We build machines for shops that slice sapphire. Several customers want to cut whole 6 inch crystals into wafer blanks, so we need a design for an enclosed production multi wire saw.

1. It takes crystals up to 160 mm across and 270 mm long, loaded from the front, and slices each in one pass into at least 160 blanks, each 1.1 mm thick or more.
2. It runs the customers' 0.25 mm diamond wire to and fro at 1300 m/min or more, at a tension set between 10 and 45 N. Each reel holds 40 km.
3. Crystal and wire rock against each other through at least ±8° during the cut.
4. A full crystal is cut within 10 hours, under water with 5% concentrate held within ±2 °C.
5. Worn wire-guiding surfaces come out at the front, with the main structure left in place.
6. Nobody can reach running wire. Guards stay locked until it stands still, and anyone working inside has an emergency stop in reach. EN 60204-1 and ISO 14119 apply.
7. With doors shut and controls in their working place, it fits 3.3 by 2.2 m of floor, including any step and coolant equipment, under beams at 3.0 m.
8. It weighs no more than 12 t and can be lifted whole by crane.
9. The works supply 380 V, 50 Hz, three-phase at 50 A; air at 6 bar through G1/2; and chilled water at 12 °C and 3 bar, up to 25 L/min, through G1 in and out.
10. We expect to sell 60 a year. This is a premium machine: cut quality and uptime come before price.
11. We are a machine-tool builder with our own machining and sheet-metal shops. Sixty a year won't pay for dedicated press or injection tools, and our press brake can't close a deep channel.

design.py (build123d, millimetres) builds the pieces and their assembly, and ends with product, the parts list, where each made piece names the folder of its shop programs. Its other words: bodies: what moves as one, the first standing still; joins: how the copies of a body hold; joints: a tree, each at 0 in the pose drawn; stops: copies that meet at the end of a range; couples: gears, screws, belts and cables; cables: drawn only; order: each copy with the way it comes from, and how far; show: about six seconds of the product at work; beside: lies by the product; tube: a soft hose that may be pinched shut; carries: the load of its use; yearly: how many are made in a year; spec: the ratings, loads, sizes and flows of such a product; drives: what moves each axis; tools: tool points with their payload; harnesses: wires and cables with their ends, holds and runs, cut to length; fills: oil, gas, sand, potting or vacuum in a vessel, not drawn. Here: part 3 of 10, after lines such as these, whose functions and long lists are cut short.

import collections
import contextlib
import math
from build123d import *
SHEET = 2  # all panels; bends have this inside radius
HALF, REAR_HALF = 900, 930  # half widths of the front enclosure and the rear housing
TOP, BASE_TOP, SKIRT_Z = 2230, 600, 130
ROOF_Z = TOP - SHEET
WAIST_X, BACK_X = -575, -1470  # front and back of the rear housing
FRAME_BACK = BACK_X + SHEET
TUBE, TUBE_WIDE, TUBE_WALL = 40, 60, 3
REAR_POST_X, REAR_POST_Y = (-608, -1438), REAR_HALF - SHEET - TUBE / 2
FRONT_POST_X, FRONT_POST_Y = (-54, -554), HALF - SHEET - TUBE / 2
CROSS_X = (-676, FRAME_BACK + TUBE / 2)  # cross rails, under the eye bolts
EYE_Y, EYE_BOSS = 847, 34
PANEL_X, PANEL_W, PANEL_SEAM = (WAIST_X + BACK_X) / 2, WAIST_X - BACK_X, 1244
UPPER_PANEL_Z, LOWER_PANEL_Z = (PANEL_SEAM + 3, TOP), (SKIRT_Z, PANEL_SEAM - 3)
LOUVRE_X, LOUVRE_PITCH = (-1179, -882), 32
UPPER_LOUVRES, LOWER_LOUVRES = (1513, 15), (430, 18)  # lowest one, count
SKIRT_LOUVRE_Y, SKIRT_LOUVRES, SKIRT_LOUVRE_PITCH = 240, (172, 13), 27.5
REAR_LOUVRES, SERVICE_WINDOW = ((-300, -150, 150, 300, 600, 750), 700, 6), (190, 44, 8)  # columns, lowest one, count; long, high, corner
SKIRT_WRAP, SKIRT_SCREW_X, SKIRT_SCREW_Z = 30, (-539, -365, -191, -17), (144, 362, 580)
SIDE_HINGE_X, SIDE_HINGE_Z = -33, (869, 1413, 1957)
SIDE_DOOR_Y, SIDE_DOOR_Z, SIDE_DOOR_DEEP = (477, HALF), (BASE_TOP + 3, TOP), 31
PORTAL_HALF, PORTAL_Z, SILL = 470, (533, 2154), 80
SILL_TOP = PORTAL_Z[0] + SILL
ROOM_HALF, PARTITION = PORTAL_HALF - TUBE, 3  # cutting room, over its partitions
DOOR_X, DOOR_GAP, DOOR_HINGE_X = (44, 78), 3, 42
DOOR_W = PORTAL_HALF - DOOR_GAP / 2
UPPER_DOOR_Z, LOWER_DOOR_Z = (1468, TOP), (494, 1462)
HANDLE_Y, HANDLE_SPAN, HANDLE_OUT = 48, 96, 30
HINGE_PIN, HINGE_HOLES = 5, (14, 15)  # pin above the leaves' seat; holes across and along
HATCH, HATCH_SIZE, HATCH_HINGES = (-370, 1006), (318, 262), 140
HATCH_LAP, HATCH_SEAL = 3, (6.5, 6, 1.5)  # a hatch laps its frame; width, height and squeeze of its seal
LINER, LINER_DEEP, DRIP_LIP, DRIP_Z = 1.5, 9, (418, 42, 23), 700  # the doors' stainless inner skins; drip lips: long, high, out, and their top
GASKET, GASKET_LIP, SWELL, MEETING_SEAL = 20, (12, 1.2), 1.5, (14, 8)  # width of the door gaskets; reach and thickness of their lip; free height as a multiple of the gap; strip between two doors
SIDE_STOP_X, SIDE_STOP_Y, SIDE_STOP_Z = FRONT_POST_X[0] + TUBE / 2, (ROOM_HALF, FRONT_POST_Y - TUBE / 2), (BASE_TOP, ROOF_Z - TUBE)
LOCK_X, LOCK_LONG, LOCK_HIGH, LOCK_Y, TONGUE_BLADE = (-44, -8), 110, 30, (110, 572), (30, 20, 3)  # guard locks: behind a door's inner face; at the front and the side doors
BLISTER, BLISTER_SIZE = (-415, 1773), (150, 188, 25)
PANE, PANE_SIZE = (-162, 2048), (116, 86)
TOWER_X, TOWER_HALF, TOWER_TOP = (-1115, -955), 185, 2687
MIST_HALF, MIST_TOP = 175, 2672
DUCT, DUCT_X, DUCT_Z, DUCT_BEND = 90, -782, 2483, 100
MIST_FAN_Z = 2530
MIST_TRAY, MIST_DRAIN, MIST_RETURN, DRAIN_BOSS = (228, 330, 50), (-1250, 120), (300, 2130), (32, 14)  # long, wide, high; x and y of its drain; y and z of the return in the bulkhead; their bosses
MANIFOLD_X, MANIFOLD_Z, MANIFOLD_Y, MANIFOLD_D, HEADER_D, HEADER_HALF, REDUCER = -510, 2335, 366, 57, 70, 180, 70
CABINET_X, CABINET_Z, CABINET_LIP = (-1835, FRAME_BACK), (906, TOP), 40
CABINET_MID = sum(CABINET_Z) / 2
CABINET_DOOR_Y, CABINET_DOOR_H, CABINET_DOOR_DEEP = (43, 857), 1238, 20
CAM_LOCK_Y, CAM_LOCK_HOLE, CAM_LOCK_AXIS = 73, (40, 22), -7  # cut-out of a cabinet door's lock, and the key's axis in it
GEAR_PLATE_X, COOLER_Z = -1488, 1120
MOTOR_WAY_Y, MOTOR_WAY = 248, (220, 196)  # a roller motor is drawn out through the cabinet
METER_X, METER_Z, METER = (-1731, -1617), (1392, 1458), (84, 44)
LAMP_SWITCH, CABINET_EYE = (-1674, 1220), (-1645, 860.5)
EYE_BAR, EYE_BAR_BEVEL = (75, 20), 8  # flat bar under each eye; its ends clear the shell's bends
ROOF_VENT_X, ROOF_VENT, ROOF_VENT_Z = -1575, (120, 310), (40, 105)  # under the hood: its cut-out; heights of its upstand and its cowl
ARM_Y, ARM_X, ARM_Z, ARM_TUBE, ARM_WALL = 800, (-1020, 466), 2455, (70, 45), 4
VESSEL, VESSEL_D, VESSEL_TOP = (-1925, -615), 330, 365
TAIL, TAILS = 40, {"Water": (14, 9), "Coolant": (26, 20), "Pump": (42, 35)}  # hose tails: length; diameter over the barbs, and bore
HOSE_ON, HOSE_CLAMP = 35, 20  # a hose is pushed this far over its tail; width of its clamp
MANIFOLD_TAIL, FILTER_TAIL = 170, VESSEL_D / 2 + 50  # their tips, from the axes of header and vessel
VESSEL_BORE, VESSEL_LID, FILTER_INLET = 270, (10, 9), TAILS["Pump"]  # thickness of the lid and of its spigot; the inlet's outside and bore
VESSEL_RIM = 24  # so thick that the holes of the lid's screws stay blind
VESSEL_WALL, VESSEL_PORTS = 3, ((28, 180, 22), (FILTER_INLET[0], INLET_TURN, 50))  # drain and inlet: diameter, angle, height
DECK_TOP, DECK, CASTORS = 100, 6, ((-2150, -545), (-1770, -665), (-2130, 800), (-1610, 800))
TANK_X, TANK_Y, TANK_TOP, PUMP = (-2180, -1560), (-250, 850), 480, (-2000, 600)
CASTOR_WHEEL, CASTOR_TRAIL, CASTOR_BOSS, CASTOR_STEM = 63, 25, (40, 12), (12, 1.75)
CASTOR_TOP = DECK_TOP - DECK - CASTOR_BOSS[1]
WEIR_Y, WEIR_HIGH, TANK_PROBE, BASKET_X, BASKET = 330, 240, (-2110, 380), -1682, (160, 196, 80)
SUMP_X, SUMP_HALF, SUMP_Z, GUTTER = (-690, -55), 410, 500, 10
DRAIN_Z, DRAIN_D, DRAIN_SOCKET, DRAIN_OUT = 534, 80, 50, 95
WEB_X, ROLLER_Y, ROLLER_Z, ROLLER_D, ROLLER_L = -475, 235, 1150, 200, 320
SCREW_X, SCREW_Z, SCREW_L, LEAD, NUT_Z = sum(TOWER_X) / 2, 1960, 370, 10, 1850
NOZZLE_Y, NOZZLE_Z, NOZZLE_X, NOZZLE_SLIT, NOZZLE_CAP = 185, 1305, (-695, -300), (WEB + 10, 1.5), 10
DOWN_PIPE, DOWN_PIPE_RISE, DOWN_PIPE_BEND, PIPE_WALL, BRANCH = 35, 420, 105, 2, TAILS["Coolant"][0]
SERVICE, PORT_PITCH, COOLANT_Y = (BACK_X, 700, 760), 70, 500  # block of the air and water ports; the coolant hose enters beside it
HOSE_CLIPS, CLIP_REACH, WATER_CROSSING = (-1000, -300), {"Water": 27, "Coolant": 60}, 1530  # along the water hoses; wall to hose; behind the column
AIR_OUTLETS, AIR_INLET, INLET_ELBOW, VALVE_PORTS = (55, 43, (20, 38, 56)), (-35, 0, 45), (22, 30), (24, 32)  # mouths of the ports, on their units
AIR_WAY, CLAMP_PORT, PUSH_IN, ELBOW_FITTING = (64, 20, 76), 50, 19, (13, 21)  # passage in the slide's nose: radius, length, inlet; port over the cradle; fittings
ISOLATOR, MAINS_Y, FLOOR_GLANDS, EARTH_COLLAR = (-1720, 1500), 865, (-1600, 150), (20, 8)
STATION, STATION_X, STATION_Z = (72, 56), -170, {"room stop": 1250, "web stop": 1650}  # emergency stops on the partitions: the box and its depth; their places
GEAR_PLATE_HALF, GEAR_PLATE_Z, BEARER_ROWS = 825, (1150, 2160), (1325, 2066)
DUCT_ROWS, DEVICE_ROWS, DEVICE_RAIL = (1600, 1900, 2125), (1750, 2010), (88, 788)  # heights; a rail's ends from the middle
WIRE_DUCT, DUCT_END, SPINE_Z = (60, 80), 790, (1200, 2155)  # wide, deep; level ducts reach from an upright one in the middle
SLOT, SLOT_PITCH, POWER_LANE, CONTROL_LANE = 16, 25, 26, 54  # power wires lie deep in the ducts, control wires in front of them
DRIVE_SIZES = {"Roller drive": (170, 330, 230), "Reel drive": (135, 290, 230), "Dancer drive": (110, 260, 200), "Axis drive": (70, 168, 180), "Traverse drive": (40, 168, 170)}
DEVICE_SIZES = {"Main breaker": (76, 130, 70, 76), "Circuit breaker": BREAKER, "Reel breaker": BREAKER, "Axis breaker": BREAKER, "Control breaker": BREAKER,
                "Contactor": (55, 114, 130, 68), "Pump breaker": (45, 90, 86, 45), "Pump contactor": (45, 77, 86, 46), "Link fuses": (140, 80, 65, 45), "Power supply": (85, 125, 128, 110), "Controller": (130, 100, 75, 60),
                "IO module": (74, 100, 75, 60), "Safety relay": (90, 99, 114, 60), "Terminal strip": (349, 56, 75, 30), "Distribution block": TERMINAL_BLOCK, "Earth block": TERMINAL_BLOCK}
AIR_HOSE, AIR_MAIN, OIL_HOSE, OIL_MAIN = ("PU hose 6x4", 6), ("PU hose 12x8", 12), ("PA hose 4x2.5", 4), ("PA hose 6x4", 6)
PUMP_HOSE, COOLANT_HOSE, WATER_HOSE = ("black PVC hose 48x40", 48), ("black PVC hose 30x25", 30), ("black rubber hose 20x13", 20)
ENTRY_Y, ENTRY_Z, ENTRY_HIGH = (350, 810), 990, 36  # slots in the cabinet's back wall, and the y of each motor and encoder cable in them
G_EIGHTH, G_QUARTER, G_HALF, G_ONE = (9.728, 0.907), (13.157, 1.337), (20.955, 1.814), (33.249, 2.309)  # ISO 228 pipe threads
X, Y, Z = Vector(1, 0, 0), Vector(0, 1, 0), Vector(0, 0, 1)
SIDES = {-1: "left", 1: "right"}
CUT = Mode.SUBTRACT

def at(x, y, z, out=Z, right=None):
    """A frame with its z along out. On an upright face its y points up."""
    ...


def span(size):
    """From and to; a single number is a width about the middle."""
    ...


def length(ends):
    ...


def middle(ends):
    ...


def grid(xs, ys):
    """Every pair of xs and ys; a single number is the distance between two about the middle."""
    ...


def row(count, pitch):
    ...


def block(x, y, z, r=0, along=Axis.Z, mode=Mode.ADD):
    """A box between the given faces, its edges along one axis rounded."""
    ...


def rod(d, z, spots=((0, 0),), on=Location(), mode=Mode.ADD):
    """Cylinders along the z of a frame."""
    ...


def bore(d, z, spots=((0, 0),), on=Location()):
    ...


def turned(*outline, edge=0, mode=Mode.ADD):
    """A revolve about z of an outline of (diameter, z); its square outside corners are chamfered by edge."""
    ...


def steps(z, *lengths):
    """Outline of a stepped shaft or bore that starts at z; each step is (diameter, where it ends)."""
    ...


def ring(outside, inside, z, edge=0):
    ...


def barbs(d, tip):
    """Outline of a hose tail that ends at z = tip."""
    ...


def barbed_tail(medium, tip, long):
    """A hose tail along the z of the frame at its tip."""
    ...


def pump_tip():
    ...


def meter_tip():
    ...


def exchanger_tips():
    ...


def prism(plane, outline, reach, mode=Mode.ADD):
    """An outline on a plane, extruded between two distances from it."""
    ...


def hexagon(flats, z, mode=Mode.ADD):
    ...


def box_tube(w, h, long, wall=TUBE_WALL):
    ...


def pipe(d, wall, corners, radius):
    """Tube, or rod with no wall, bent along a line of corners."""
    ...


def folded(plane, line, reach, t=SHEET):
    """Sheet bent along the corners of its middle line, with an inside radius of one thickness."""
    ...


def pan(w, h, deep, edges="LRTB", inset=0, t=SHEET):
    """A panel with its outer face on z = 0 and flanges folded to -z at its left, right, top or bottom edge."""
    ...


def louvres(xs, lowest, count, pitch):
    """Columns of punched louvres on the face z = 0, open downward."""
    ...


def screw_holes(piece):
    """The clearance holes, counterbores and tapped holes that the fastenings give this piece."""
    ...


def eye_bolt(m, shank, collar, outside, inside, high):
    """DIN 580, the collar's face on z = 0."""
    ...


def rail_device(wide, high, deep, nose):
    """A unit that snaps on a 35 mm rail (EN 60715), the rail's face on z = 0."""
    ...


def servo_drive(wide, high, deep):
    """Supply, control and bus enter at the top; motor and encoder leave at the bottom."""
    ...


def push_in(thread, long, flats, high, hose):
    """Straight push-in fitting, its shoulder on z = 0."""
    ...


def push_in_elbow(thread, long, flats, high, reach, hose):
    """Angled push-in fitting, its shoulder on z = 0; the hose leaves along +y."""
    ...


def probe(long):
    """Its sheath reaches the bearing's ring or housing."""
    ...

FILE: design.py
def make_nozzle_bar():  # Lays a curtain over the whole web through a slit in its underside
    with BuildPart() as part:
        box_tube(TUBE, TUBE, length(NOZZLE_X), PIPE_WALL)
        bore(DOWN_PIPE - 2 * PIPE_WALL, (0, TUBE), on=at(0, 0, MANIFOLD_X - NOZZLE_X[0], Y))
        with BuildSketch(Plane.ZX) as slit:
            with Locations((WEB_X - NOZZLE_X[0], 0)):
                SlotOverall(*NOZZLE_SLIT)
        extrude(slit.sketch, -TUBE, mode=CUT)
    return part.part


def make_nozzle_cap():
    with BuildPart() as part:
        block(TUBE, TUBE, (0, NOZZLE_CAP), 3)
        screw_holes("Nozzle cap")
    return part.part


def make_nozzle_plug():  # Comes out for brushing the bar
    with BuildPart() as part:
        turned((0, -14), *steps(-14, (G_HALF[0], 0), (26, 4)), (0, 4), edge=0.5)
        hexagon(10, (-4, 4), CUT)
    return part.part


def make_nozzle_foot():
    with BuildPart() as part:
        block(96, TUBE + 4, (-PARTITION, 0), 4)
        screw_holes("Nozzle foot")
    return part.part


def down_pipe_line():
    jog = MANIFOLD_Y - NOZZLE_Y
    return [(0, 0, 0), (0, 0, DOWN_PIPE_RISE), (jog, 0, DOWN_PIPE_RISE + jog), (jog, 0, TOP + 22 - NOZZLE_Z - TUBE / 2)]


def make_down_pipe():
    with BuildPart() as part:
        pipe(DOWN_PIPE, PIPE_WALL, down_pipe_line(), DOWN_PIPE_BEND)
    return part.part


def make_manifold_header():
    with BuildPart() as part:
        ring(HEADER_D, HEADER_D - 2 * PIPE_WALL, 2 * HEADER_HALF)
        bore(BRANCH, (0, HEADER_D), on=at(0, 0, 0, -Y))
    return part.part


def make_manifold_inlet():  # Hose tail through the roof
    with BuildPart() as part:
        turned((BRANCH, 29), *barbs(BRANCH, MANIFOLD_TAIL), *steps(MANIFOLD_TAIL, (TAILS["Coolant"][1], 29)))
    return part.part


def make_manifold_reducer():
    with BuildPart() as part:
        turned(*steps(0, (HEADER_D, 2), (HEADER_D + 12, 14), (HEADER_D, 22)), *steps(50, (MANIFOLD_D, 58), (MANIFOLD_D + 8, REDUCER)), *steps(REDUCER, (MANIFOLD_D - 4, 50)), *steps(22, (HEADER_D - 4, 0)), edge=1)
    return part.part


def make_manifold_elbow():
    with BuildPart() as part:
        pipe(MANIFOLD_D, 2, [(0, 0, TOP + 30 - MANIFOLD_Z), (0, 0, 0), (HEADER_HALF + REDUCER - MANIFOLD_Y, 0, 0)], 45)
    return part.part


def make_roof_flange():  # Takes the down pipe in an O-ring
    with BuildPart() as part:
        turned(*steps(0, (100, 6), (MANIFOLD_D, 30)), (MANIFOLD_D - 4, 30), *steps(24, (DOWN_PIPE + 0.3, 12), (DOWN_PIPE + 4.8, 8), (DOWN_PIPE + 0.3, 2)), (DOWN_PIPE + 3, 0), edge=0.3)
        screw_holes("Roof flange")
    return part.part


def make_pipe_o_ring():
    with BuildPart() as part:
        Torus(18.7, 1.5)
    return part.part


def make_drain_pipe():
    with BuildPart() as part:
        ring(DRAIN_D, DRAIN_D - 2 * PIPE_WALL, (-DRAIN_SOCKET, DRAIN_OUT))
    return part.part


def make_trolley_deck():  # In the machine's x and y; it carries the tank and the filter
    with BuildPart() as part:
        block((TANK_X[0] - 10, TANK_X[1] + 10), (TANK_Y[0] - 10, TANK_Y[1] + 10), (-DECK, 0), 20)
        block((TANK_X[0] - 10, TANK_X[1] + 10), (VESSEL[1] - 20, TANK_Y[0] + 30), (-DECK, 0), 20)
        block((VESSEL[0], TANK_X[1] + 10), (VESSEL[1] - 100, TANK_Y[0]), (-DECK, 0), 20)
        rod(VESSEL_D + 10, (-DECK, 0), [VESSEL])
    return part.part


def make_castor_boss():  # Welded under the deck, which is the floor of the filter and has no holes
    with BuildPart() as part:
        d, high = CASTOR_BOSS
        turned((0, 0), (d, 0), (d, high), (0, high), edge=1)
        screw_holes("Castor boss")
    return part.part


def make_castor_fork():
    with BuildPart() as part:
        head, axle = CASTOR_TOP - 14, CASTOR_WHEEL / 2
        turned((0, head), *steps(head, (52, CASTOR_TOP - 3), (CASTOR_STEM[0], CASTOR_TOP + 11)), (0, CASTOR_TOP + 11))
        hexagon(24, (CASTOR_TOP - 3, CASTOR_TOP))
        for s in SIDES:
            prism(Plane.XZ, [(-18, head + 1), (18, head + 1), (38, axle), (34, axle - 10), (16, axle - 10)], (s * 16, s * 19))
        rod(10, 36, on=at(CASTOR_TRAIL, 0, axle, Y))
        prism(Plane.XZ, [(20, head), (60, head - 2), (88, head - 28), (91, head - 25), (62, head + 2), (20, head + 4)], 30)  # brake pedal
    return part.part


def make_castor_wheel():
    with BuildPart() as part:
        axle = at(CASTOR_TRAIL, 0, CASTOR_WHEEL / 2, Y)
        rod(CASTOR_WHEEL, 30, on=axle)
        bore(10.1, 30, on=axle)
    return part.part


def make_tank_trough():
    with BuildPart() as part:
        half, high = (length(TANK_X) - SHEET) / 2, TANK_TOP - DECK_TOP - SHEET / 2
        folded(Plane.XZ, [(25 - half, high), (-half, high), (-half, SHEET / 2), (half, SHEET / 2), (half, high), (half - 25, high)], length(TANK_Y) - 2 * SHEET)
        screw_holes("Tank trough")
    return part.part


def make_tank_end():
    with BuildPart() as part:
        block(length(TANK_X), (0, TANK_TOP - DECK_TOP), (-SHEET, 0), 4)
    return part.part


def make_tank_weir():  # The swarf settles before it; the clean side empties through its corners
    with BuildPart() as part:
        block(length(TANK_X) - 2 * SHEET, (0, WEIR_HIGH), (-SHEET, 0), 10)
    return part.part


def make_strainer_basket():  # Catches shards under the drain; it slides back and lifts out
    with BuildPart() as part:
        long, wide, deep = BASKET
        block(long + 16, wide + 24, (0, 1), 28)
        block(long, wide, (-deep, 0), 20)
        block(long - 2, wide - 2, (1 - deep, 1), 19, mode=CUT)
        with Locations(*grid(0, row(26, 6))):
            block(long - 20, 2, (-deep, 0), mode=CUT)
    return part.part


def make_tank_probe():
    with BuildPart() as part:
        probe(250)
    return part.part


def make_tank_lid():  # In the machine's x and y, with openings for the return and the pump
    with BuildPart() as part:
        block(TANK_X, TANK_Y, (0, PARTITION), 6)
        block((TANK_X[1] - 230, TANK_X[1] - 40), 200, (0, PARTITION), 20, mode=CUT)
        bore(140, (0, PARTITION), [PUMP])
        screw_holes("Tank lid")
    return part.part


def make_coolant_pump():
    with BuildPart() as part:
        turned((0, -350), *steps(-350, (136, -290), (70, 0), (180, 12), (110, 70), (156, 280)), (136, 290), (0, 290))
        barbed_tail("Pump", pump_tip(), 2 * TAIL)
        block((70, 112), 80, (150, 230), 6)
        screw_holes("Coolant pump")
    return part.part


def make_filter_shell():
    with BuildPart() as part:
        ring(VESSEL_D, VESSEL_D - 2 * VESSEL_WALL, (0, VESSEL_TOP - DECK_TOP - VESSEL_LID[0] - VESSEL_RIM))
        for d, turn, z in VESSEL_PORTS:
            bore(d, (0, VESSEL_D), on=Rot(0, 0, turn) * at(0, 0, z, X))
    return part.part


def make_rating_plate():
    with BuildPart() as part:
        ring(VESSEL_D + 1.6, VESSEL_D, 40)
        block((0, VESSEL_D), 70, 40, mode=Mode.INTERSECT)
    return part.part


def make_filter_rim():  # The lid's O-ring lies in its rebate
    with BuildPart() as part:
        top = -VESSEL_LID[0]
        turned(*steps(top - VESSEL_RIM, (VESSEL_D, top)), *steps(top, (VESSEL_BORE + 8, top - 2.3), (VESSEL_BORE, top - VESSEL_RIM)), edge=0.3)
        screw_holes("Filter rim")
    return part.part


def make_lid_o_ring():
    with BuildPart() as part:
        Torus(VESSEL_BORE / 2 + 1.5, 1.5)
    return part.part


def make_filter_lid():
    with BuildPart() as part:
        low = -sum(VESSEL_LID)
        turned((0, low), *steps(low, (VESSEL_BORE - 0.2, -VESSEL_LID[0]), (VESSEL_D, -3)), (VESSEL_D - 6, 0), (0, 0), edge=0.5)
        screw_holes("Filter lid")
    return part.part


def make_filter_element():  # Its neck screws into the lid under the flow meter
    with BuildPart() as part:
        turned((0, -240), *steps(-240, (130, 0), (G_ONE[0], 8)), *steps(8, (26, -8), (60, -232)), (0, -232))
    return part.part


def make_filter_drain():
    with BuildPart() as part:
        ring(VESSEL_PORTS[0][0], VESSEL_PORTS[0][0] - 2 * PIPE_WALL, (VESSEL_D / 2 - 6, 300))
    return part.part


def make_filter_inlet():
    with BuildPart() as part:
        root = VESSEL_D / 2 - 8
        turned((FILTER_INLET[0], root), *barbs(FILTER_INLET[0], FILTER_TAIL), *steps(FILTER_TAIL, (FILTER_INLET[1], root)))
    return part.part


def make_drain_valve():
    with BuildPart() as part:
        turned(*steps(-12, (38, 10), (46, 60), (36, 100), (40, 118), (30, 150)), (0, 150), (0, -12))
        hexagon(46, (-6, 12))
        bore(28, (-12, 0))
        bore(20, (0, 150))
    return part.part


def make_flow_meter():
    with BuildPart() as part:
        turned(*steps(-10, (G_ONE[0], 0), (74, 196)), (68, 200), (0, 200), (0, 192), *steps(192, (26, -10)))
        block(34, (-40, -30), (25, 165), 8, Axis.Y, CUT)
        barbed_tail("Coolant", meter_tip(), TAIL + 10)
        bore(TAILS["Coolant"][1], (-2 * TAIL, 0), on=meter_tip())
    return part.part


def make_flow_meter_glass():
    with BuildPart() as part:
        block(34, (-35, -30), (25, 165), 8, Axis.Y)
    return part.part


def make_pressure_switch():
    with BuildPart() as part:
        turned((0, -10), *steps(-10, (G_HALF[0], 0), (30, 120), (20, 140)), (0, 140))
        hexagon(32, (0, 22))
    return part.part


def make_heat_exchanger():  # Its ports end on z = 0
    with BuildPart() as part:
        block(110, (20, 330), (-130, -TAIL), 22)
        block(80, (0, 30), (-125, -45))
        block(170, (0, 4), (-125, -45))
        for medium, tip in exchanger_tips():
            barbed_tail(medium, tip, 3 * TAIL)
        screw_holes("Heat exchanger")
    return part.part


def make_air_unit():  # With its G1/2 inlet at -x and a branch block with three outlets at +x
    with BuildPart() as part:
        block(110, 30, (0, 3), 3)
        block(70, 56, (0, 80), 6)
        rod(58, (-150, 0), on=at(0, 0, 45, Y))
        rod(44, (0, 85), on=at(0, 0, 45, Y))
        rod(42, (80, 100))
        block((30, 70), (10, 28), (10, 80))
        for z in AIR_OUTLETS[2]:
            mouth, d = at(*AIR_OUTLETS[:2], z, Y), AIR_HOSE[1]
            rod(d + 6, (-16, 0), on=mouth)
            bore(d, (-14, 0), on=mouth)
            rod(2 * d / 3, (-14, 0), on=mouth)
            bore(d / 2, (-14, 0), on=mouth)
        screw_holes("Air unit")
    return part.part


def make_air_switch():  # Stops the cut when the seals' air fails
    with BuildPart() as part:
        turned((0, -8), *steps(-8, (G_EIGHTH[0], 0), (20, 45), (12, 55)), (0, 55))
        hexagon(22, (0, 10))
    return part.part


def make_clamp_valve():
    with BuildPart() as part:
        block(70, 35, (0, 22), 2)
        block((35, 85), 28, (0, 22), 2)
        mouths = at(0, VALVE_PORTS[1], 11, Y)
        rod(AIR_HOSE[1] + 6, (-16, 0), grid(VALVE_PORTS[0], 0), mouths)
        bore(AIR_HOSE[1], (-14, 0), grid(VALVE_PORTS[0], 0), mouths)
        screw_holes("Clamp valve")
    return part.part


def make_purge_fitting():
    with BuildPart() as part:
        turned(*steps(-8, (10, 0), (12, 20)), (0, 20), (0, -8))
        hexagon(14, (0, 8))
        turned((0, 20), *steps(20, (6, 6), (3, -8)), (0, -8), mode=CUT)
    return part.part


def make_inlet_fitting():
    with BuildPart() as part:
        push_in(G_HALF[0], 9, 24, 26, AIR_MAIN[1])
    return part.part


def make_air_fitting():
    with BuildPart() as part:
        push_in(6, 5, 12, PUSH_IN, AIR_HOSE[1])
    return part.part


def make_inlet_elbow():
    with BuildPart() as part:
        push_in_elbow(G_HALF[0], 9, 24, *INLET_ELBOW, AIR_MAIN[1])
    return part.part


def make_air_elbow():
    with BuildPart() as part:
        push_in_elbow(6, 5, 12, *ELBOW_FITTING, AIR_HOSE[1])
    return part.part


def stud_clip(d, reach):
    """A rubber-lined ring on a stud M6, for a hose along x."""
    turned((0, -8), *steps(-8, (6, 0), (10, reach - d / 2)), (0, reach - d / 2))
    block(16, d + 24, (reach - 3, reach + 3), 3)
    rod(d + 7, 20, on=at(0, 0, reach, X))
    bore(d, 20, on=at(0, 0, reach, X))


def make_water_hose_clip():
    with BuildPart() as part:
        stud_clip(WATER_HOSE[1], CLIP_REACH["Water"])
    return part.part


def make_coolant_hose_clip():
    with BuildPart() as part:
        stud_clip(COOLANT_HOSE[1], CLIP_REACH["Coolant"])
    return part.part


def make_service_block():  # Bulkhead ports for air, G1/2, and water in and out, G1 (ISO 228)
    with BuildPart() as part:
        block(240, 60, (0, 50), 4)
        screw_holes("Service block")
    return part.part


def make_water_switch():  # Its tip stands in the cooling water's return; the socket is at +x
    with BuildPart() as part:
        turned((0, -28), *steps(-28, (7, -9), (G_QUARTER[0], 0), (18, 20), (30, 52)), (0, 52))
        hexagon(19, (0, 10))
    return part.part


def make_hose_tail():
    with BuildPart() as part:
        rod(G_ONE[0], (-14, 0))
        hexagon(36, (0, 10))
        barbed_tail("Water", Pos(0, 0, 10 + TAIL), 24 + TAIL)
    return part.part


def hose_clamp(tail, hose):
    """A band with its screw housing; its collar sits on the tail, behind the hose's end at z = 0."""
    turned(*steps(-1, (hose + 2, HOSE_CLAMP)), *steps(HOSE_CLAMP, (hose, 0), (tail, -1)))
    block((hose / 2 + 0.5, hose / 2 + 9), 18, (3, HOSE_CLAMP - 3), 3, Axis.Y)


def make_water_hose_clamp():
    with BuildPart() as part:
        hose_clamp(TAILS["Water"][0], WATER_HOSE[1])
    return part.part


def make_coolant_hose_clamp():
    with BuildPart() as part:
        hose_clamp(TAILS["Coolant"][0], COOLANT_HOSE[1])
    return part.part


def make_pump_hose_clamp():
    with BuildPart() as part:
        hose_clamp(TAILS["Pump"][0], PUMP_HOSE[1])
    return part.part


# ---------------------------------------------------------------- tube frames, each member along z
def make_rear_post():
    with BuildPart() as part:
        box_tube(TUBE_WIDE, TUBE, ROOF_Z - SKIRT_Z)
        screw_holes("Rear post")
    return part.part


def make_rear_side_rail():
    with BuildPart() as part:
        box_tube(TUBE, TUBE_WIDE, length(REAR_POST_X) - TUBE_WIDE)
        screw_holes("Rear side rail")
    return part.part


def make_rear_cross_rail():
    with BuildPart() as part:
        box_tube(TUBE, TUBE_WIDE, 2 * REAR_POST_Y - TUBE)
        screw_holes("Rear cross rail")
    return part.part


def make_roof_cross_rail():
    with BuildPart() as part:
        box_tube(TUBE, TUBE_WIDE, 2 * REAR_POST_Y - TUBE)
        screw_holes("Roof cross rail")
    return part.part


def make_eye_boss():
    with BuildPart() as part:
        turned((0, 0), (32, 0), (32, EYE_BOSS), (0, EYE_BOSS), edge=1)
        screw_holes("Eye boss")
    return part.part


def make_eye_bolt_m20():  # For the rear housing alone; the whole machine is lifted by two bars through its base
    with BuildPart() as part:
        eye_bolt(20, 30, 40, 72, 40, 71)
    return part.part


def make_eye_bolt_m12():
    with BuildPart() as part:
        eye_bolt(12, 20.5, 30, 54, 30, 53)
    return part.part


def make_front_post():
    with BuildPart() as part:
        box_tube(TUBE, TUBE, ROOF_Z - BASE_TOP - 6)
        screw_holes("Front post")
    return part.part


def make_post_foot():
    with BuildPart() as part:
        block(TUBE, (-TUBE / 2, 60), (0, 6), 4)
        screw_holes("Post foot")
    return part.part


def make_front_side_rail():
    with BuildPart() as part:
        box_tube(TUBE, TUBE, length(FRONT_POST_X) - TUBE)
        screw_holes("Front side rail")
    return part.part


def make_front_cross_rail():
    with BuildPart() as part:
        box_tube(TUBE, TUBE, 2 * FRONT_POST_Y - TUBE)
        screw_holes("Front cross rail")
    return part.part


def make_jamb():
    with BuildPart() as part:
        box_tube(TUBE, TUBE, length(PORTAL_Z))
        screw_holes("Jamb")
    return part.part


def make_lintel():
    with BuildPart() as part:
        box_tube(TUBE, TUBE, 2 * ROOM_HALF)
        screw_holes("Lintel")
    return part.part


def make_sill():
    with BuildPart() as part:
        box_tube(TUBE, SILL, 2 * ROOM_HALF)
        screw_holes("Sill")
    return part.part


def make_portal_cap():
    with BuildPart() as part:
        pan(TUBE - SIDE_HINGE_X, 2 * PORTAL_HALF, TOP - PORTAL_Z[1], "RTB")
    return part.part


def make_sill_apron():  # Leads what drips from the doors back to the sump; in the machine's x, from the sill's top
    with BuildPart() as part:
        folded(Plane.XZ, [(TUBE - 1, 11), (TUBE - 1, LINER / 2), (-2, LINER / 2), (SUMP_X[1] - 7, -10)], 2 * (ROOM_HALF - PARTITION - 1), LINER)
        screw_holes("Sill apron")
    return part.part


def side_door_stop(s):
    """An upright beside the partition and a threshold, which complete the frame that a side door shuts on."""
    wide, high = length(SIDE_STOP_Y), length(SIDE_STOP_Z)
    pan(wide, high, 20, "RB" if s < 0 else "LB")
    block((s * (80 - wide / 2), s * wide), (31 - high / 2, high), 10, 10, mode=CUT)


def make_side_door_stop_left():
    with BuildPart() as part:
        side_door_stop(-1)
    return part.part


def make_side_door_stop_right():
    with BuildPart() as part:
        side_door_stop(1)
    return part.part


def make_guard_lock():  # A spring bolts the tongue in its slot until the solenoid is fed; the door's inner face lies at x = 0
    with BuildPart() as part:
        long, wide, thick = TONGUE_BLADE
        block(LOCK_X, LOCK_LONG, (0, LOCK_HIGH), 3)
        with Locations((0, 0, LOCK_HIGH / 2)):
            block((-long - 4, 0), wide + 6, thick + 6, mode=CUT)
        screw_holes("Guard lock")
    return part.part


def make_lock_tongue():
    with BuildPart() as part:
        long, wide, thick = TONGUE_BLADE
        folded(Plane.XZ, [(-long, LOCK_HIGH / 2), (-thick / 2, LOCK_HIGH / 2), (-thick / 2, 40)], wide, thick)
        bore(wide / 2, (0, LOCK_HIGH), [(wide / 2 - long, 0)])
    return part.part


def make_lock_tab():  # Carries a hatch's guard lock; the side sheet lies at x = 0
    with BuildPart() as part:
        block((LOCK_X[0] - 2, -SHEET), LOCK_LONG, (0, 3))
        screw_holes("Lock tab")
    return part.part


def make_work_lamp():
    with BuildPart() as part:
        block(32, 400, (0, 24), 6, Axis.Y)
        block(20, 440, (0, 2))
        screw_holes("Work lamp")
    return part.part


def make_stop_station():  # Emergency stop in a sealed box, with its socket at +y
    with BuildPart() as part:
        size, deep = STATION
        block(size, size, (0, deep), 6)
        block(size + 36, 30, (0, 4), 4)
        turned((0, deep), *steps(deep, (28, deep + 18), (40, deep + 28)), (30, deep + 33), (0, deep + 33))
        screw_holes("Stop station")
    return part.part


# ---------------------------------------------------------------- panels and doors: outer face on z = 0, y up
def panel_louvres(s, z, vents):
    return [s * (PANEL_X - x) for x in LOUVRE_X], vents[0] - middle(z), vents[1], LOUVRE_PITCH


def side_panel(s, z, vents):
    pan(PANEL_W, length(z), REAR_HALF - HALF, "LR")
    louvres(*panel_louvres(s, z, vents))


def make_upper_panel_left():
    with BuildPart() as part:
        side_panel(-1, UPPER_PANEL_Z, UPPER_LOUVRES)
        screw_holes("Upper panel left")
    return part.part


def make_upper_panel_right():
    with BuildPart() as part:
        side_panel(1, UPPER_PANEL_Z, UPPER_LOUVRES)
        screw_holes("Upper panel right")
    return part.part


def make_lower_panel_left():
    with BuildPart() as part:
        side_panel(-1, LOWER_PANEL_Z, LOWER_LOUVRES)
        screw_holes("Lower panel left")
    return part.part


def make_lower_panel_right():
    with BuildPart() as part:
        side_panel(1, LOWER_PANEL_Z, LOWER_LOUVRES)
        screw_holes("Lower panel right")
    return part.part


def make_side_sheet():  # In the machine's x and z, with openings for the hatch, the blister and the pane
    with BuildPart() as part:
        block((WAIST_X, SIDE_HINGE_X - 1), (BASE_TOP + 1, TOP), SHEET)
        with Locations(HATCH):
            block(HATCH_SIZE[0] + 2 * DOOR_GAP, HATCH_SIZE[1] + 2 * DOOR_GAP, SHEET, 25 + DOOR_GAP, mode=CUT)
        with Locations(BLISTER):
            block(BLISTER_SIZE[0] - 16, BLISTER_SIZE[1] - 24, SHEET, 4, mode=CUT)
        with Locations(PANE):
            block(PANE_SIZE[0] - 20, PANE_SIZE[1] - 20, SHEET, 3, mode=CUT)
        screw_holes("Side sheet")
    return part.part


def make_blister():  # Gives room for a hand that threads the wire
    with BuildPart() as part:
        wide, high, out = BLISTER_SIZE
        folded(Plane.YZ, [(-high / 2, 0.86), (40 - high / 2, out - 1), (high / 2 - 40, out - 1), (high / 2, 0.86)], wide - 2 * SHEET)
    return part.part


def make_blister_cheek():
    with BuildPart() as part:
        wide, high, out = BLISTER_SIZE
        prism(Plane.YZ, [(-high / 2 - 2, 0), (40 - high / 2, out), (high / 2 - 40, out), (high / 2 + 2, 0)], SHEET)
    return part.part


def make_red_pane():  # Filter in front of the tension display
    with BuildPart() as part:
        block(*PANE_SIZE, (0, 3), 2)
    return part.part


def make_hatch():
    with BuildPart() as part:
        block(*HATCH_SIZE, (-SHEET, 0), 25)
        screw_holes("Hatch")
    return part.part


def hatch_outline(inset, z, mode=Mode.ADD):
    block(HATCH_SIZE[0] - 2 * inset, HATCH_SIZE[1] - 2 * inset, z, 25 - inset, mode=mode)


def make_hatch_stop():  # Frame that is welded behind the opening, beside the hinges' post; the hatch shuts on it
    with BuildPart() as part:
        wide, high = HATCH_SIZE
        block((-wide / 2 - 5, wide / 2 + 20), high + 40, (-SHEET, 0), 3)
        hatch_outline(HATCH_LAP, 10, CUT)
    return part.part


def make_hatch_seal():  # Lines the frame's edge and presses on the hatch
    with BuildPart() as part:
        wide, high, squeeze = HATCH_SEAL
        hatch_outline(0.5, (squeeze - high, -SHEET))
        hatch_outline(HATCH_LAP, (squeeze - high, squeeze))
        hatch_outline(HATCH_LAP + wide, 2 * high, CUT)
    return part.part


def drip_lip(long, high, out):
    """Throws what runs down a wall clear of the joint below it."""
    folded(Plane.YZ, [(0, LINER / 2), (-25, LINER / 2), (-high, out)], long, LINER)


def make_drip_lip():  # On a lower door
    with BuildPart() as part:
        drip_lip(*DRIP_LIP)
    return part.part


def make_side_drip_lip():  # On a side sheet, from post to post
    with BuildPart() as part:
        drip_lip(length(FRONT_POST_X) - TUBE - 4, *DRIP_LIP[1:])
    return part.part


def side_skirt(s):
    pan(-WAIST_X, BASE_TOP - 1 - SKIRT_Z, SKIRT_WRAP, "R" if s < 0 else "L")


def make_side_skirt_left():
    with BuildPart() as part:
        side_skirt(-1)
        screw_holes("Side skirt left")
    return part.part


def make_side_skirt_right():
    with BuildPart() as part:
        side_skirt(1)
        screw_holes("Side skirt right")
    return part.part


def make_front_skirt():
    with BuildPart() as part:
        block(2 * (HALF - SKIRT_WRAP - 2), (SKIRT_Z, BASE_TOP - 1), (-SHEET, 0))
        louvres(2 * SKIRT_LOUVRE_Y, *SKIRT_LOUVRES, SKIRT_LOUVRE_PITCH)
        screw_holes("Front skirt")
    return part.part

def make_rear_cover():  # Under the cabinet
    with BuildPart() as part:
        block(2 * HALF - 4, (BASE_TOP + 2, CABINET_Z[0] - 2), (-SHEET, 0))
        with Locations((-SERVICE[1], SERVICE[2])):
            block(*SERVICE_WINDOW[:2], 10, SERVICE_WINDOW[2], mode=CUT)
        louvres(*REAR_LOUVRES, LOUVRE_PITCH)
        screw_holes("Rear cover")
    return part.part


def make_front_roof():  # In the machine's x and y
    with BuildPart() as part:
        block((WAIST_X, SIDE_HINGE_X - 1), 2 * (HALF - SHEET), (-SHEET, 0))
        bore(42, 10, grid([MANIFOLD_X], row(3, MANIFOLD_Y)))
        screw_holes("Front roof")
    return part.part


def make_rear_roof():  # In the machine's x and y
    with BuildPart() as part:
        block((FRAME_BACK, WAIST_X - SHEET), 2 * (REAR_HALF - SHEET), (-SHEET, 0), 4)
        with Locations((SCREW_X, 0)):
            block(130, 150, 10, 10, mode=CUT)
        bore(DUCT - 4, 10, [(DUCT_X, 0)])
        bore(70, 10, [MIST_DRAIN])
        bore(42, 10, grid(CROSS_X, 2 * EYE_Y) + [(ARM_X[0], ARM_Y)])
        screw_holes("Rear roof")
    return part.part


def make_upper_door():
    with BuildPart() as part:
        pan(DOOR_W, length(UPPER_DOOR_Z), length(DOOR_X))
        screw_holes("Upper door")
    return part.part


def make_lower_door():
    with BuildPart() as part:
        pan(DOOR_W, length(LOWER_DOOR_Z), length(DOOR_X))
        screw_holes("Lower door")
    return part.part


def make_side_door_left():
    with BuildPart() as part:
        pan(length(SIDE_DOOR_Y), length(SIDE_DOOR_Z), SIDE_DOOR_DEEP)
        screw_holes("Side door left")
    return part.part


def make_side_door_right():
    with BuildPart() as part:
        pan(length(SIDE_DOOR_Y), length(SIDE_DOOR_Z), SIDE_DOOR_DEEP)
        screw_holes("Side door right")
    return part.part


def door_liner(wide, high):
    """Bonded between a door's flanges, flush with their edges; it is the face that the gasket seals on."""
    pan(wide - 2 * SHEET, high - 2 * SHEET, LINER_DEEP, t=LINER)


def make_upper_door_liner():
    with BuildPart() as part:
        door_liner(DOOR_W, length(UPPER_DOOR_Z))
    return part.part


def make_lower_door_liner():
    with BuildPart() as part:
        door_liner(DOOR_W, length(LOWER_DOOR_Z))
    return part.part


def make_side_door_liner():
    with BuildPart() as part:
        door_liner(length(SIDE_DOOR_Y), length(SIDE_DOOR_Z))
    return part.part


def gasket_frame(wide, heights, gap):
    """A mitred frame of V-section: the door only bends its thin lip, with about 5 N a metre."""
    (low, high), (reach, t), free = span(heights), GASKET_LIP, SWELL * gap
    with BuildLine() as rim:
        Polyline((0, low), (wide / 2, low), (wide / 2, high), (-wide / 2, high), (-wide / 2, low), close=True)
    with BuildSketch(Plane.YZ) as section:
        with Locations((low, 0)):
            Polygon((0, 0), (GASKET, 0), (GASKET, t), (3, t), (reach, free - t), (reach, free), (3, 2 * t), (0, 2 * t), align=None)
    sweep(section.sketch.faces(), rim.wire(), transition=Transition.RIGHT)


def make_portal_gasket():
    with BuildPart() as part:
        gasket_frame(2 * PORTAL_HALF - 2, (SILL_TOP - 4 - GASKET, TOP - 1), DOOR_X[0] - TUBE)
    return part.part


def make_meeting_seal():  # On top of a lower door
    with BuildPart() as part:
        block(MEETING_SEAL[0], PORTAL_HALF - 1, (0, MEETING_SEAL[1]))
    return part.part


def centre_seal(z):
    """On the free edge of a left door."""
    block(MEETING_SEAL[0], length(z) - 2 * SHEET, (0, SWELL * DOOR_GAP))


def make_upper_centre_seal():
    with BuildPart() as part:
        centre_seal(UPPER_DOOR_Z)
    return part.part


def make_lower_centre_seal():
    with BuildPart() as part:
        centre_seal(LOWER_DOOR_Z)
    return part.part


def make_side_door_gasket():
    with BuildPart() as part:
        gasket_frame(length(SIDE_DOOR_Y) - 16, length(SIDE_DOOR_Z) - 16, -SIDE_DOOR_DEEP - SIDE_STOP_X)
    return part.part


def make_door_handle():
    with BuildPart() as part:
        pipe(10, 0, [(0, y * HANDLE_SPAN / 2, z) for y, z in ((-1, 0), (-1, HANDLE_OUT), (1, HANDLE_OUT), (1, 0))], 10)
        screw_holes("Door handle")
    return part.part


def make_hinge_frame_leaf():
    with BuildPart() as part:
        block((-22, -5.2), 50, (0, HINGE_PIN), 2)
        for s in SIDES:
            block((-8, 0), (s * 11, s * 25), (0.5, HINGE_PIN))
            rod(9.6, (s * 11, s * 25), on=at(0, 0, HINGE_PIN, Y))
        rod(5, 50, on=at(0, 0, HINGE_PIN, Y))
        screw_holes("Hinge frame leaf")
    return part.part


def make_hinge_door_leaf():
    with BuildPart() as part:
        block((5.2, 22), 50, (0, HINGE_PIN), 2)
        block((0, 8), 21.8, (0.5, HINGE_PIN))
        rod(9.6, 21.8, on=at(0, 0, HINGE_PIN, Y))
        bore(5.1, 50, on=at(0, 0, HINGE_PIN, Y))
        screw_holes("Hinge door leaf")
    return part.part


def make_latch_base():
    with BuildPart() as part:
        block(26, 60, (0, 3), 8)
        turned((0, 3), *steps(3, (26, 10), (10, 30.1), (16, 33)), (0, 33))
        screw_holes("Latch base")
    return part.part


def make_latch_lever():
    with BuildPart() as part:
        rod(24, (10, 30))
        block((-85, 0), 14, (22, 30), 5)
        block((0, 40), 16, (10, 15), 3)
        bore(10.1, (10, 30))
    return part.part


def make_latch_keeper():
    with BuildPart() as part:
        block(20, 60, (0, 3), 6)
        block((0, 8), 24, (0, 20))
        block((-14, 8), 24, (15.1, 20))
        screw_holes("Latch keeper")
    return part.part


# ---------------------------------------------------------------- tower and mist extraction
def make_tower_front():  # Covers the feed motor
    with BuildPart() as part:
        pan(2 * TOWER_HALF, TOWER_TOP - TOP, length(TOWER_X), "LRT")
        bore(DUCT + 7, 10, [(0, DUCT_Z - middle((TOP, TOWER_TOP)))])
    return part.part


def make_tower_cleat():
    with BuildPart() as part:
        folded(Plane.XZ, [(30, SHEET / 2), (SHEET / 2, SHEET / 2), (SHEET / 2, 30)], 120)
        screw_holes("Tower cleat")
    return part.part


def make_tower_divider():
    with BuildPart() as part:
        block(2 * (TOWER_HALF - SHEET), (TOP, TOWER_TOP - SHEET), (0, SHEET), 3)
        bore(DUCT - 4, 10, [(0, DUCT_Z)])
        screw_holes("Tower divider")
    return part.part


def make_tower_rear():  # Houses the mist filter and its fan; too deep for the brake, so two halves meet in a dressed seam on top
    with BuildPart() as part:
        half, high = MIST_HALF - SHEET / 2, MIST_TOP - TOP - SHEET / 2
        folded(Plane.YZ, [(0, high), (half, high), (half, SHEET / 2), (half + 25, SHEET / 2)], TOWER_X[0] - FRAME_BACK)
        screw_holes("Tower rear")
    return part.part


def make_tower_back():
    with BuildPart() as part:
        block(2 * (MIST_HALF - SHEET), (TOP, MIST_TOP - SHEET), (0, SHEET), 3)
        with Locations(*grid(98, [MIST_FAN_Z + z for z in row(15, 12)])):
            block(90, 8, 10, mode=CUT)
        screw_holes("Tower back")
    return part.part


def make_mist_duct():
    with BuildPart() as part:
        ring(DUCT, DUCT - 2 * PIPE_WALL, (0, length(TOWER_X) - 12))
    return part.part


def make_mist_spigot():
    with BuildPart() as part:
        ring(DUCT, DUCT - 2 * PIPE_WALL, (0, 50))
    return part.part


def make_mist_hose():
    with BuildPart() as part:
        pipe(DUCT + 5, 2.5, [(0, 0, TOP + 5 - DUCT_Z), (0, 0, 0), (TOWER_X[1] - 55 - DUCT_X, 0, 0)], DUCT_BEND)
    return part.part


def make_hose_clip():
    with BuildPart() as part:
        ring(DUCT + 6.6, DUCT + 5, 12)
        block((DUCT / 2 + 3, DUCT / 2 + 13), 22, 12, 3, Axis.Y)
    return part.part


def make_mist_filter():
    with BuildPart() as part:
        block(320, 320, (0, 3))
        block(280, 280, (0, 96))
        block(250, 250, (0, 20), mode=CUT)
        screw_holes("Mist filter")
    return part.part


def make_mist_tray():  # Catches what the filter separates; the divider is its front end
    with BuildPart() as part:
        long, wide, high = MIST_TRAY
        half = (wide - SHEET) / 2
        folded(Plane.YZ, [(-half, high), (-half, SHEET / 2), (half, SHEET / 2), (half, high)], (-long, 0))
        screw_holes("Mist tray")
    return part.part


def make_mist_tray_end():
    with BuildPart() as part:
        block(MIST_TRAY[1], (0, MIST_TRAY[2]), (0, SHEET), 4)
    return part.part


def make_drain_boss():
    with BuildPart() as part:
        d, high = DRAIN_BOSS
        turned((0, 0), (d, 0), (d, high), (0, high), edge=0.5)
        screw_holes("Drain boss")
    return part.part


def make_mist_fan():
    with BuildPart() as part:
        block(225, 225, (0, 6), 10)
        rod(215, (0, 80))
        turned((90, 0), (205, 0), (205, 80), (90, 80), mode=CUT)
        with PolarLocations(74, 5):
            block(64, 30, (30, 34))
        screw_holes("Mist fan")
    return part.part


# ---------------------------------------------------------------- cabinet
def make_cabinet_shell():  # Floor, back wall and roof in one, in the machine's x, about mid height
    with BuildPart() as part:
        rear, wall, half = CABINET_X[0] + SHEET / 2, CABINET_X[1] - SHEET / 2, (length(CABINET_Z) - SHEET) / 2
        lip = length(CABINET_Z) / 2 - CABINET_LIP
        folded(Plane.XZ, [(rear, -lip), (rear, -half), (wall, -half), (wall, half), (rear, half), (rear, lip)], 2 * (HALF - SHEET))
        with Locations((ROOF_VENT_X, 0)):
            block(*ROOF_VENT, (half - 5, half + 5), 6, mode=CUT)  # under the roof vent
        with Locations(*[(wall, s * middle(ENTRY_Y), ENTRY_Z - CABINET_MID) for s in SIDES]):
            block(10, length(ENTRY_Y), ENTRY_HIGH, 8, Axis.X, CUT)  # motor cables
        with Locations(*[(wall, s * MOTOR_WAY_Y, ROLLER_Z - CABINET_MID) for s in SIDES]):
            block(10, *MOTOR_WAY, 8, Axis.X, CUT)
        screw_holes("Cabinet shell")
    return part.part


def make_motor_cover():  # Shuts the way of a roller motor through the cabinet's back wall
    with BuildPart() as part:
        block(MOTOR_WAY[0] + 44, MOTOR_WAY[1] + 32, (0, SHEET), 8)
        screw_holes("Motor cover")
    return part.part


def make_cabinet_side_left():
    with BuildPart() as part:
        pan(length(CABINET_X), length(CABINET_Z), CABINET_LIP, "L", CABINET_LIP + 1)
        with Locations((-middle(CABINET_X), -CABINET_MID)):
            with Locations(*grid(METER_X, METER_Z)):
                block(METER[0] - 6, METER[1] - 6, 10, mode=CUT)
            with Locations(LAMP_SWITCH):
                block(30, 42, 10, mode=CUT)
        screw_holes("Cabinet side left")
    return part.part


def make_cabinet_side_right():
    with BuildPart() as part:
        pan(length(CABINET_X), length(CABINET_Z), CABINET_LIP, "R", CABINET_LIP + 1)
        with Locations((middle(CABINET_X) - ISOLATOR[0], ISOLATOR[1] - CABINET_MID)):
            block(61, 61, 10, 8, mode=CUT)
        screw_holes("Cabinet side right")
    return part.part


def make_cabinet_mullion():  # Hat section on whose wings the doors shut
    with BuildPart() as part:
        half, deep = CABINET_DOOR_Y[0] - DOOR_GAP - SHEET / 2, -CABINET_DOOR_DEEP - SHEET / 2
        folded(Plane.XZ, [(-half - 25, deep), (-half, deep), (-half, -SHEET / 2), (half, -SHEET / 2), (half, deep), (half + 25, deep)], length(CABINET_Z) - 2 * CABINET_LIP)
    return part.part


def make_cabinet_door_left():
    with BuildPart() as part:
        cabinet_door(-1)
        screw_holes("Cabinet door left")
    return part.part


def make_cabinet_door_right():
    with BuildPart() as part:
        cabinet_door(1)
        screw_holes("Cabinet door right")
    return part.part


def cabinet_door(s):
    pan(length(CABINET_DOOR_Y), CABINET_DOOR_H, CABINET_DOOR_DEEP)
    with Locations((0, COOLER_Z - CABINET_MID)):
        block(224, 224, 10, mode=CUT)
    with Locations((s * (middle(CABINET_DOOR_Y) - CAM_LOCK_Y), 0)):
        block(*CAM_LOCK_HOLE, 10, mode=CUT)


def make_cabinet_door_seal():  # Round the door's flanges
    with BuildPart() as part:
        wide, thick = length(CABINET_DOOR_Y), SWELL * DOOR_GAP
        block(wide + 2 * thick, CABINET_DOOR_H + 2 * thick, (-0.5 - MEETING_SEAL[0], -0.5))
        block(wide, CABINET_DOOR_H, (-CABINET_DOOR_DEEP, 0), mode=CUT)
    return part.part


def make_cam_lock_housing():
    with BuildPart() as part:
        (long, wide), axis = CAM_LOCK_HOLE, [(CAM_LOCK_AXIS, 0)]
        snap_in((long + 8, wide + 8), (long - 0.2, wide - 0.2), 12)
        rod(20, (-CABINET_DOOR_DEEP - 2.5, 0), axis)
        bore(10.1, (-CABINET_DOOR_DEEP - 2.5, 0), axis)
        bore(16, (-8, 3), axis)
    return part.part


def make_cam_lock_cam():  # Only a double-bit key turns it (EN 60204-1); it reaches behind the mullion's wing
    with BuildPart() as part:
        face = -CABINET_DOOR_DEEP - 2.6
        turned((0, face), *steps(face, (10, -8), (15, -6), (5, 2)), (0, 2))
        block(2, 12, (-6, 1))
        block((-9, 26), 18, (face - 4, face), 4)
        for s in SIDES:  # ramps draw the door onto its seal
            prism(Plane.YZ, [(s * 2, face), (s * 9, face), (s * 9, face - 2.5)], (10, 26), CUT)
    return part.part


def make_filter_fan():
    with BuildPart() as part:
        snap_in((252, 252), (223.8, 223.8), 35)
        block(240, 240, (0, 6), 6)
        rod(170, (-95, 0))
        with Locations(*grid(0, row(10, 20))):
            block(200, 10, (2, 6), mode=CUT)
    return part.part


def make_plate_bearer():  # Flat bar behind the gear plate
    with BuildPart() as part:
        block(2 * GEAR_PLATE_HALF, 30, (0, CABINET_X[1] - SHEET - GEAR_PLATE_X - 3))
        screw_holes("Plate bearer")
    return part.part


def make_eye_bar():  # Takes a lifting eye's thread, and leads its load into the cabinet's side, back wall and lip
    with BuildPart() as part:
        (wide, thick), half = EYE_BAR, length(CABINET_X) / 2 - SHEET
        short = half - thick * math.tan(math.radians(EYE_BAR_BEVEL))
        prism(Plane.XZ, [(-half, -thick), (half, -thick), (short, 0), (-short, 0)], wide)
        screw_holes("Eye bar")
    return part.part


def make_gear_plate():  # Carries the electrics; its y is the machine's z
    with BuildPart() as part:
        block(2 * GEAR_PLATE_HALF, GEAR_PLATE_Z, (-3, 0), 5)
        with Locations(*grid(2 * MOTOR_WAY_Y, [ROLLER_Z])):
            block(*MOTOR_WAY, 10, 8, mode=CUT)
        screw_holes("Gear plate")
    return part.part


def make_device_rail():
    with BuildPart() as part:
        block(length(DEVICE_RAIL), 27, (0, 7.5))
        block(length(DEVICE_RAIL), 35, (6.5, 7.5))
        block(length(DEVICE_RAIL), 25, (1, 7.5), mode=CUT)
        screw_holes("Device rail")
    return part.part


def duct_channel(reach):
    """A channel along x whose lips keep the wires in."""
    wide, deep = WIRE_DUCT
    block(reach, wide, (0, deep))
    block(reach, wide - 4, (2, deep - 2), mode=CUT)
    block(reach, wide - 30, (2, deep), mode=CUT)


def make_wiring_duct():  # Drawn from the cabinet's middle; a slot lies opposite each group of terminals
    with BuildPart() as part:
        wide, deep = WIRE_DUCT
        duct_channel((wide / 2, DUCT_END))
        with Locations(*grid(list(range(2 * SLOT_PITCH, DUCT_END, SLOT_PITCH)), 0)):
            block(SLOT, wide, (8, deep), mode=CUT)
        screw_holes("Wiring duct")
    return part.part


def make_spine_duct():  # Upright, and cut out where the level ducts meet it
    with BuildPart() as part:
        wide, deep = WIRE_DUCT
        duct_channel(SPINE_Z)
        with Locations(*grid(DUCT_ROWS, 0)):
            block(wide, wide, (2, deep), mode=CUT)
        screw_holes("Spine duct")
    return part.part


def make_roller_drive():
    with BuildPart() as part:
        servo_drive(*DRIVE_SIZES["Roller drive"])
        screw_holes("Roller drive")
    return part.part


def make_reel_drive():
    with BuildPart() as part:
        servo_drive(*DRIVE_SIZES["Reel drive"])
        screw_holes("Reel drive")
    return part.part


def make_dancer_drive():
    with BuildPart() as part:
        servo_drive(*DRIVE_SIZES["Dancer drive"])
        screw_holes("Dancer drive")
    return part.part


def make_axis_drive():
    with BuildPart() as part:
        servo_drive(*DRIVE_SIZES["Axis drive"])
        screw_holes("Axis drive")
    return part.part


def make_traverse_drive():
    with BuildPart() as part:
        servo_drive(*DRIVE_SIZES["Traverse drive"])
        screw_holes("Traverse drive")
    return part.part


def make_main_breaker():
    with BuildPart() as part:
        rail_device(*DEVICE_SIZES["Main breaker"])
        block(12, 20, (70, 92))
    return part.part


def make_isolator():
    with BuildPart() as part:
        block(88, 88, (0, 6), 6)
        rod(66, (6, 16))
        block(16, 70, (16, 38), 4)
        block(60, 60, (-70, 0), 8)
        screw_holes("Isolator")
    return part.part


def make_circuit_breaker():
    with BuildPart() as part:
        rail_device(*DEVICE_SIZES["Circuit breaker"])
    return part.part


def make_reel_breaker():
    with BuildPart() as part:
        rail_device(*DEVICE_SIZES["Reel breaker"])
    return part.part


def make_axis_breaker():
    with BuildPart() as part:
        rail_device(*DEVICE_SIZES["Axis breaker"])
    return part.part


def make_control_breaker():
    with BuildPart() as part:
        rail_device(*DEVICE_SIZES["Control breaker"])
    return part.part


def make_distribution_block():
    with BuildPart() as part:
        rail_device(*DEVICE_SIZES["Distribution block"])
    return part.part


def make_earth_block():
    with BuildPart() as part:
        rail_device(*DEVICE_SIZES["Earth block"])
    return part.part


def make_contactor():
    with BuildPart() as part:
        rail_device(*DEVICE_SIZES["Contactor"])
    return part.part


def make_pump_breaker():
    with BuildPart() as part:
        rail_device(*DEVICE_SIZES["Pump breaker"])
    return part.part


def make_link_fuses():
    with BuildPart() as part:
        rail_device(*DEVICE_SIZES["Link fuses"])
    return part.part


def make_pump_contactor():
    with BuildPart() as part:
        rail_device(*DEVICE_SIZES["Pump contactor"])
    return part.part


def make_power_supply():
    with BuildPart() as part:
        rail_device(*DEVICE_SIZES["Power supply"])
    return part.part


def make_controller():
    with BuildPart() as part:
        rail_device(*DEVICE_SIZES["Controller"])
    return part.part


def make_io_module():
    with BuildPart() as part:
        rail_device(*DEVICE_SIZES["IO module"])
    return part.part


def make_safety_relay():
    with BuildPart() as part:
        rail_device(*DEVICE_SIZES["Safety relay"])
    return part.part


def make_terminal_strip():
    with BuildPart() as part:
        rail_device(*DEVICE_SIZES["Terminal strip"])
    return part.part


def snap_in(face, body, deep):
    """A unit that clips into a cut-out of the sheet."""
    block(*face, (0, 3), 2)
    block(*body, (-deep, 0))
    for s in SIDES:
        prism(Plane.XZ, [(s * body[0] / 2, -SHEET), (s * (body[0] / 2 + 0.7), -SHEET), (s * body[0] / 2, -10)], 10)


def make_panel_meter():
    with BuildPart() as part:
        snap_in(METER, (METER[0] - 6.2, METER[1] - 6.2), 45)
    return part.part


def make_lamp_switch():
    with BuildPart() as part:
        snap_in((38, 50), (29.8, 41.8), 30)
        prism(Plane.YZ, [(-17, 3), (17, 3), (17, 9), (0, 5), (-17, 4)], 24)
    return part.part
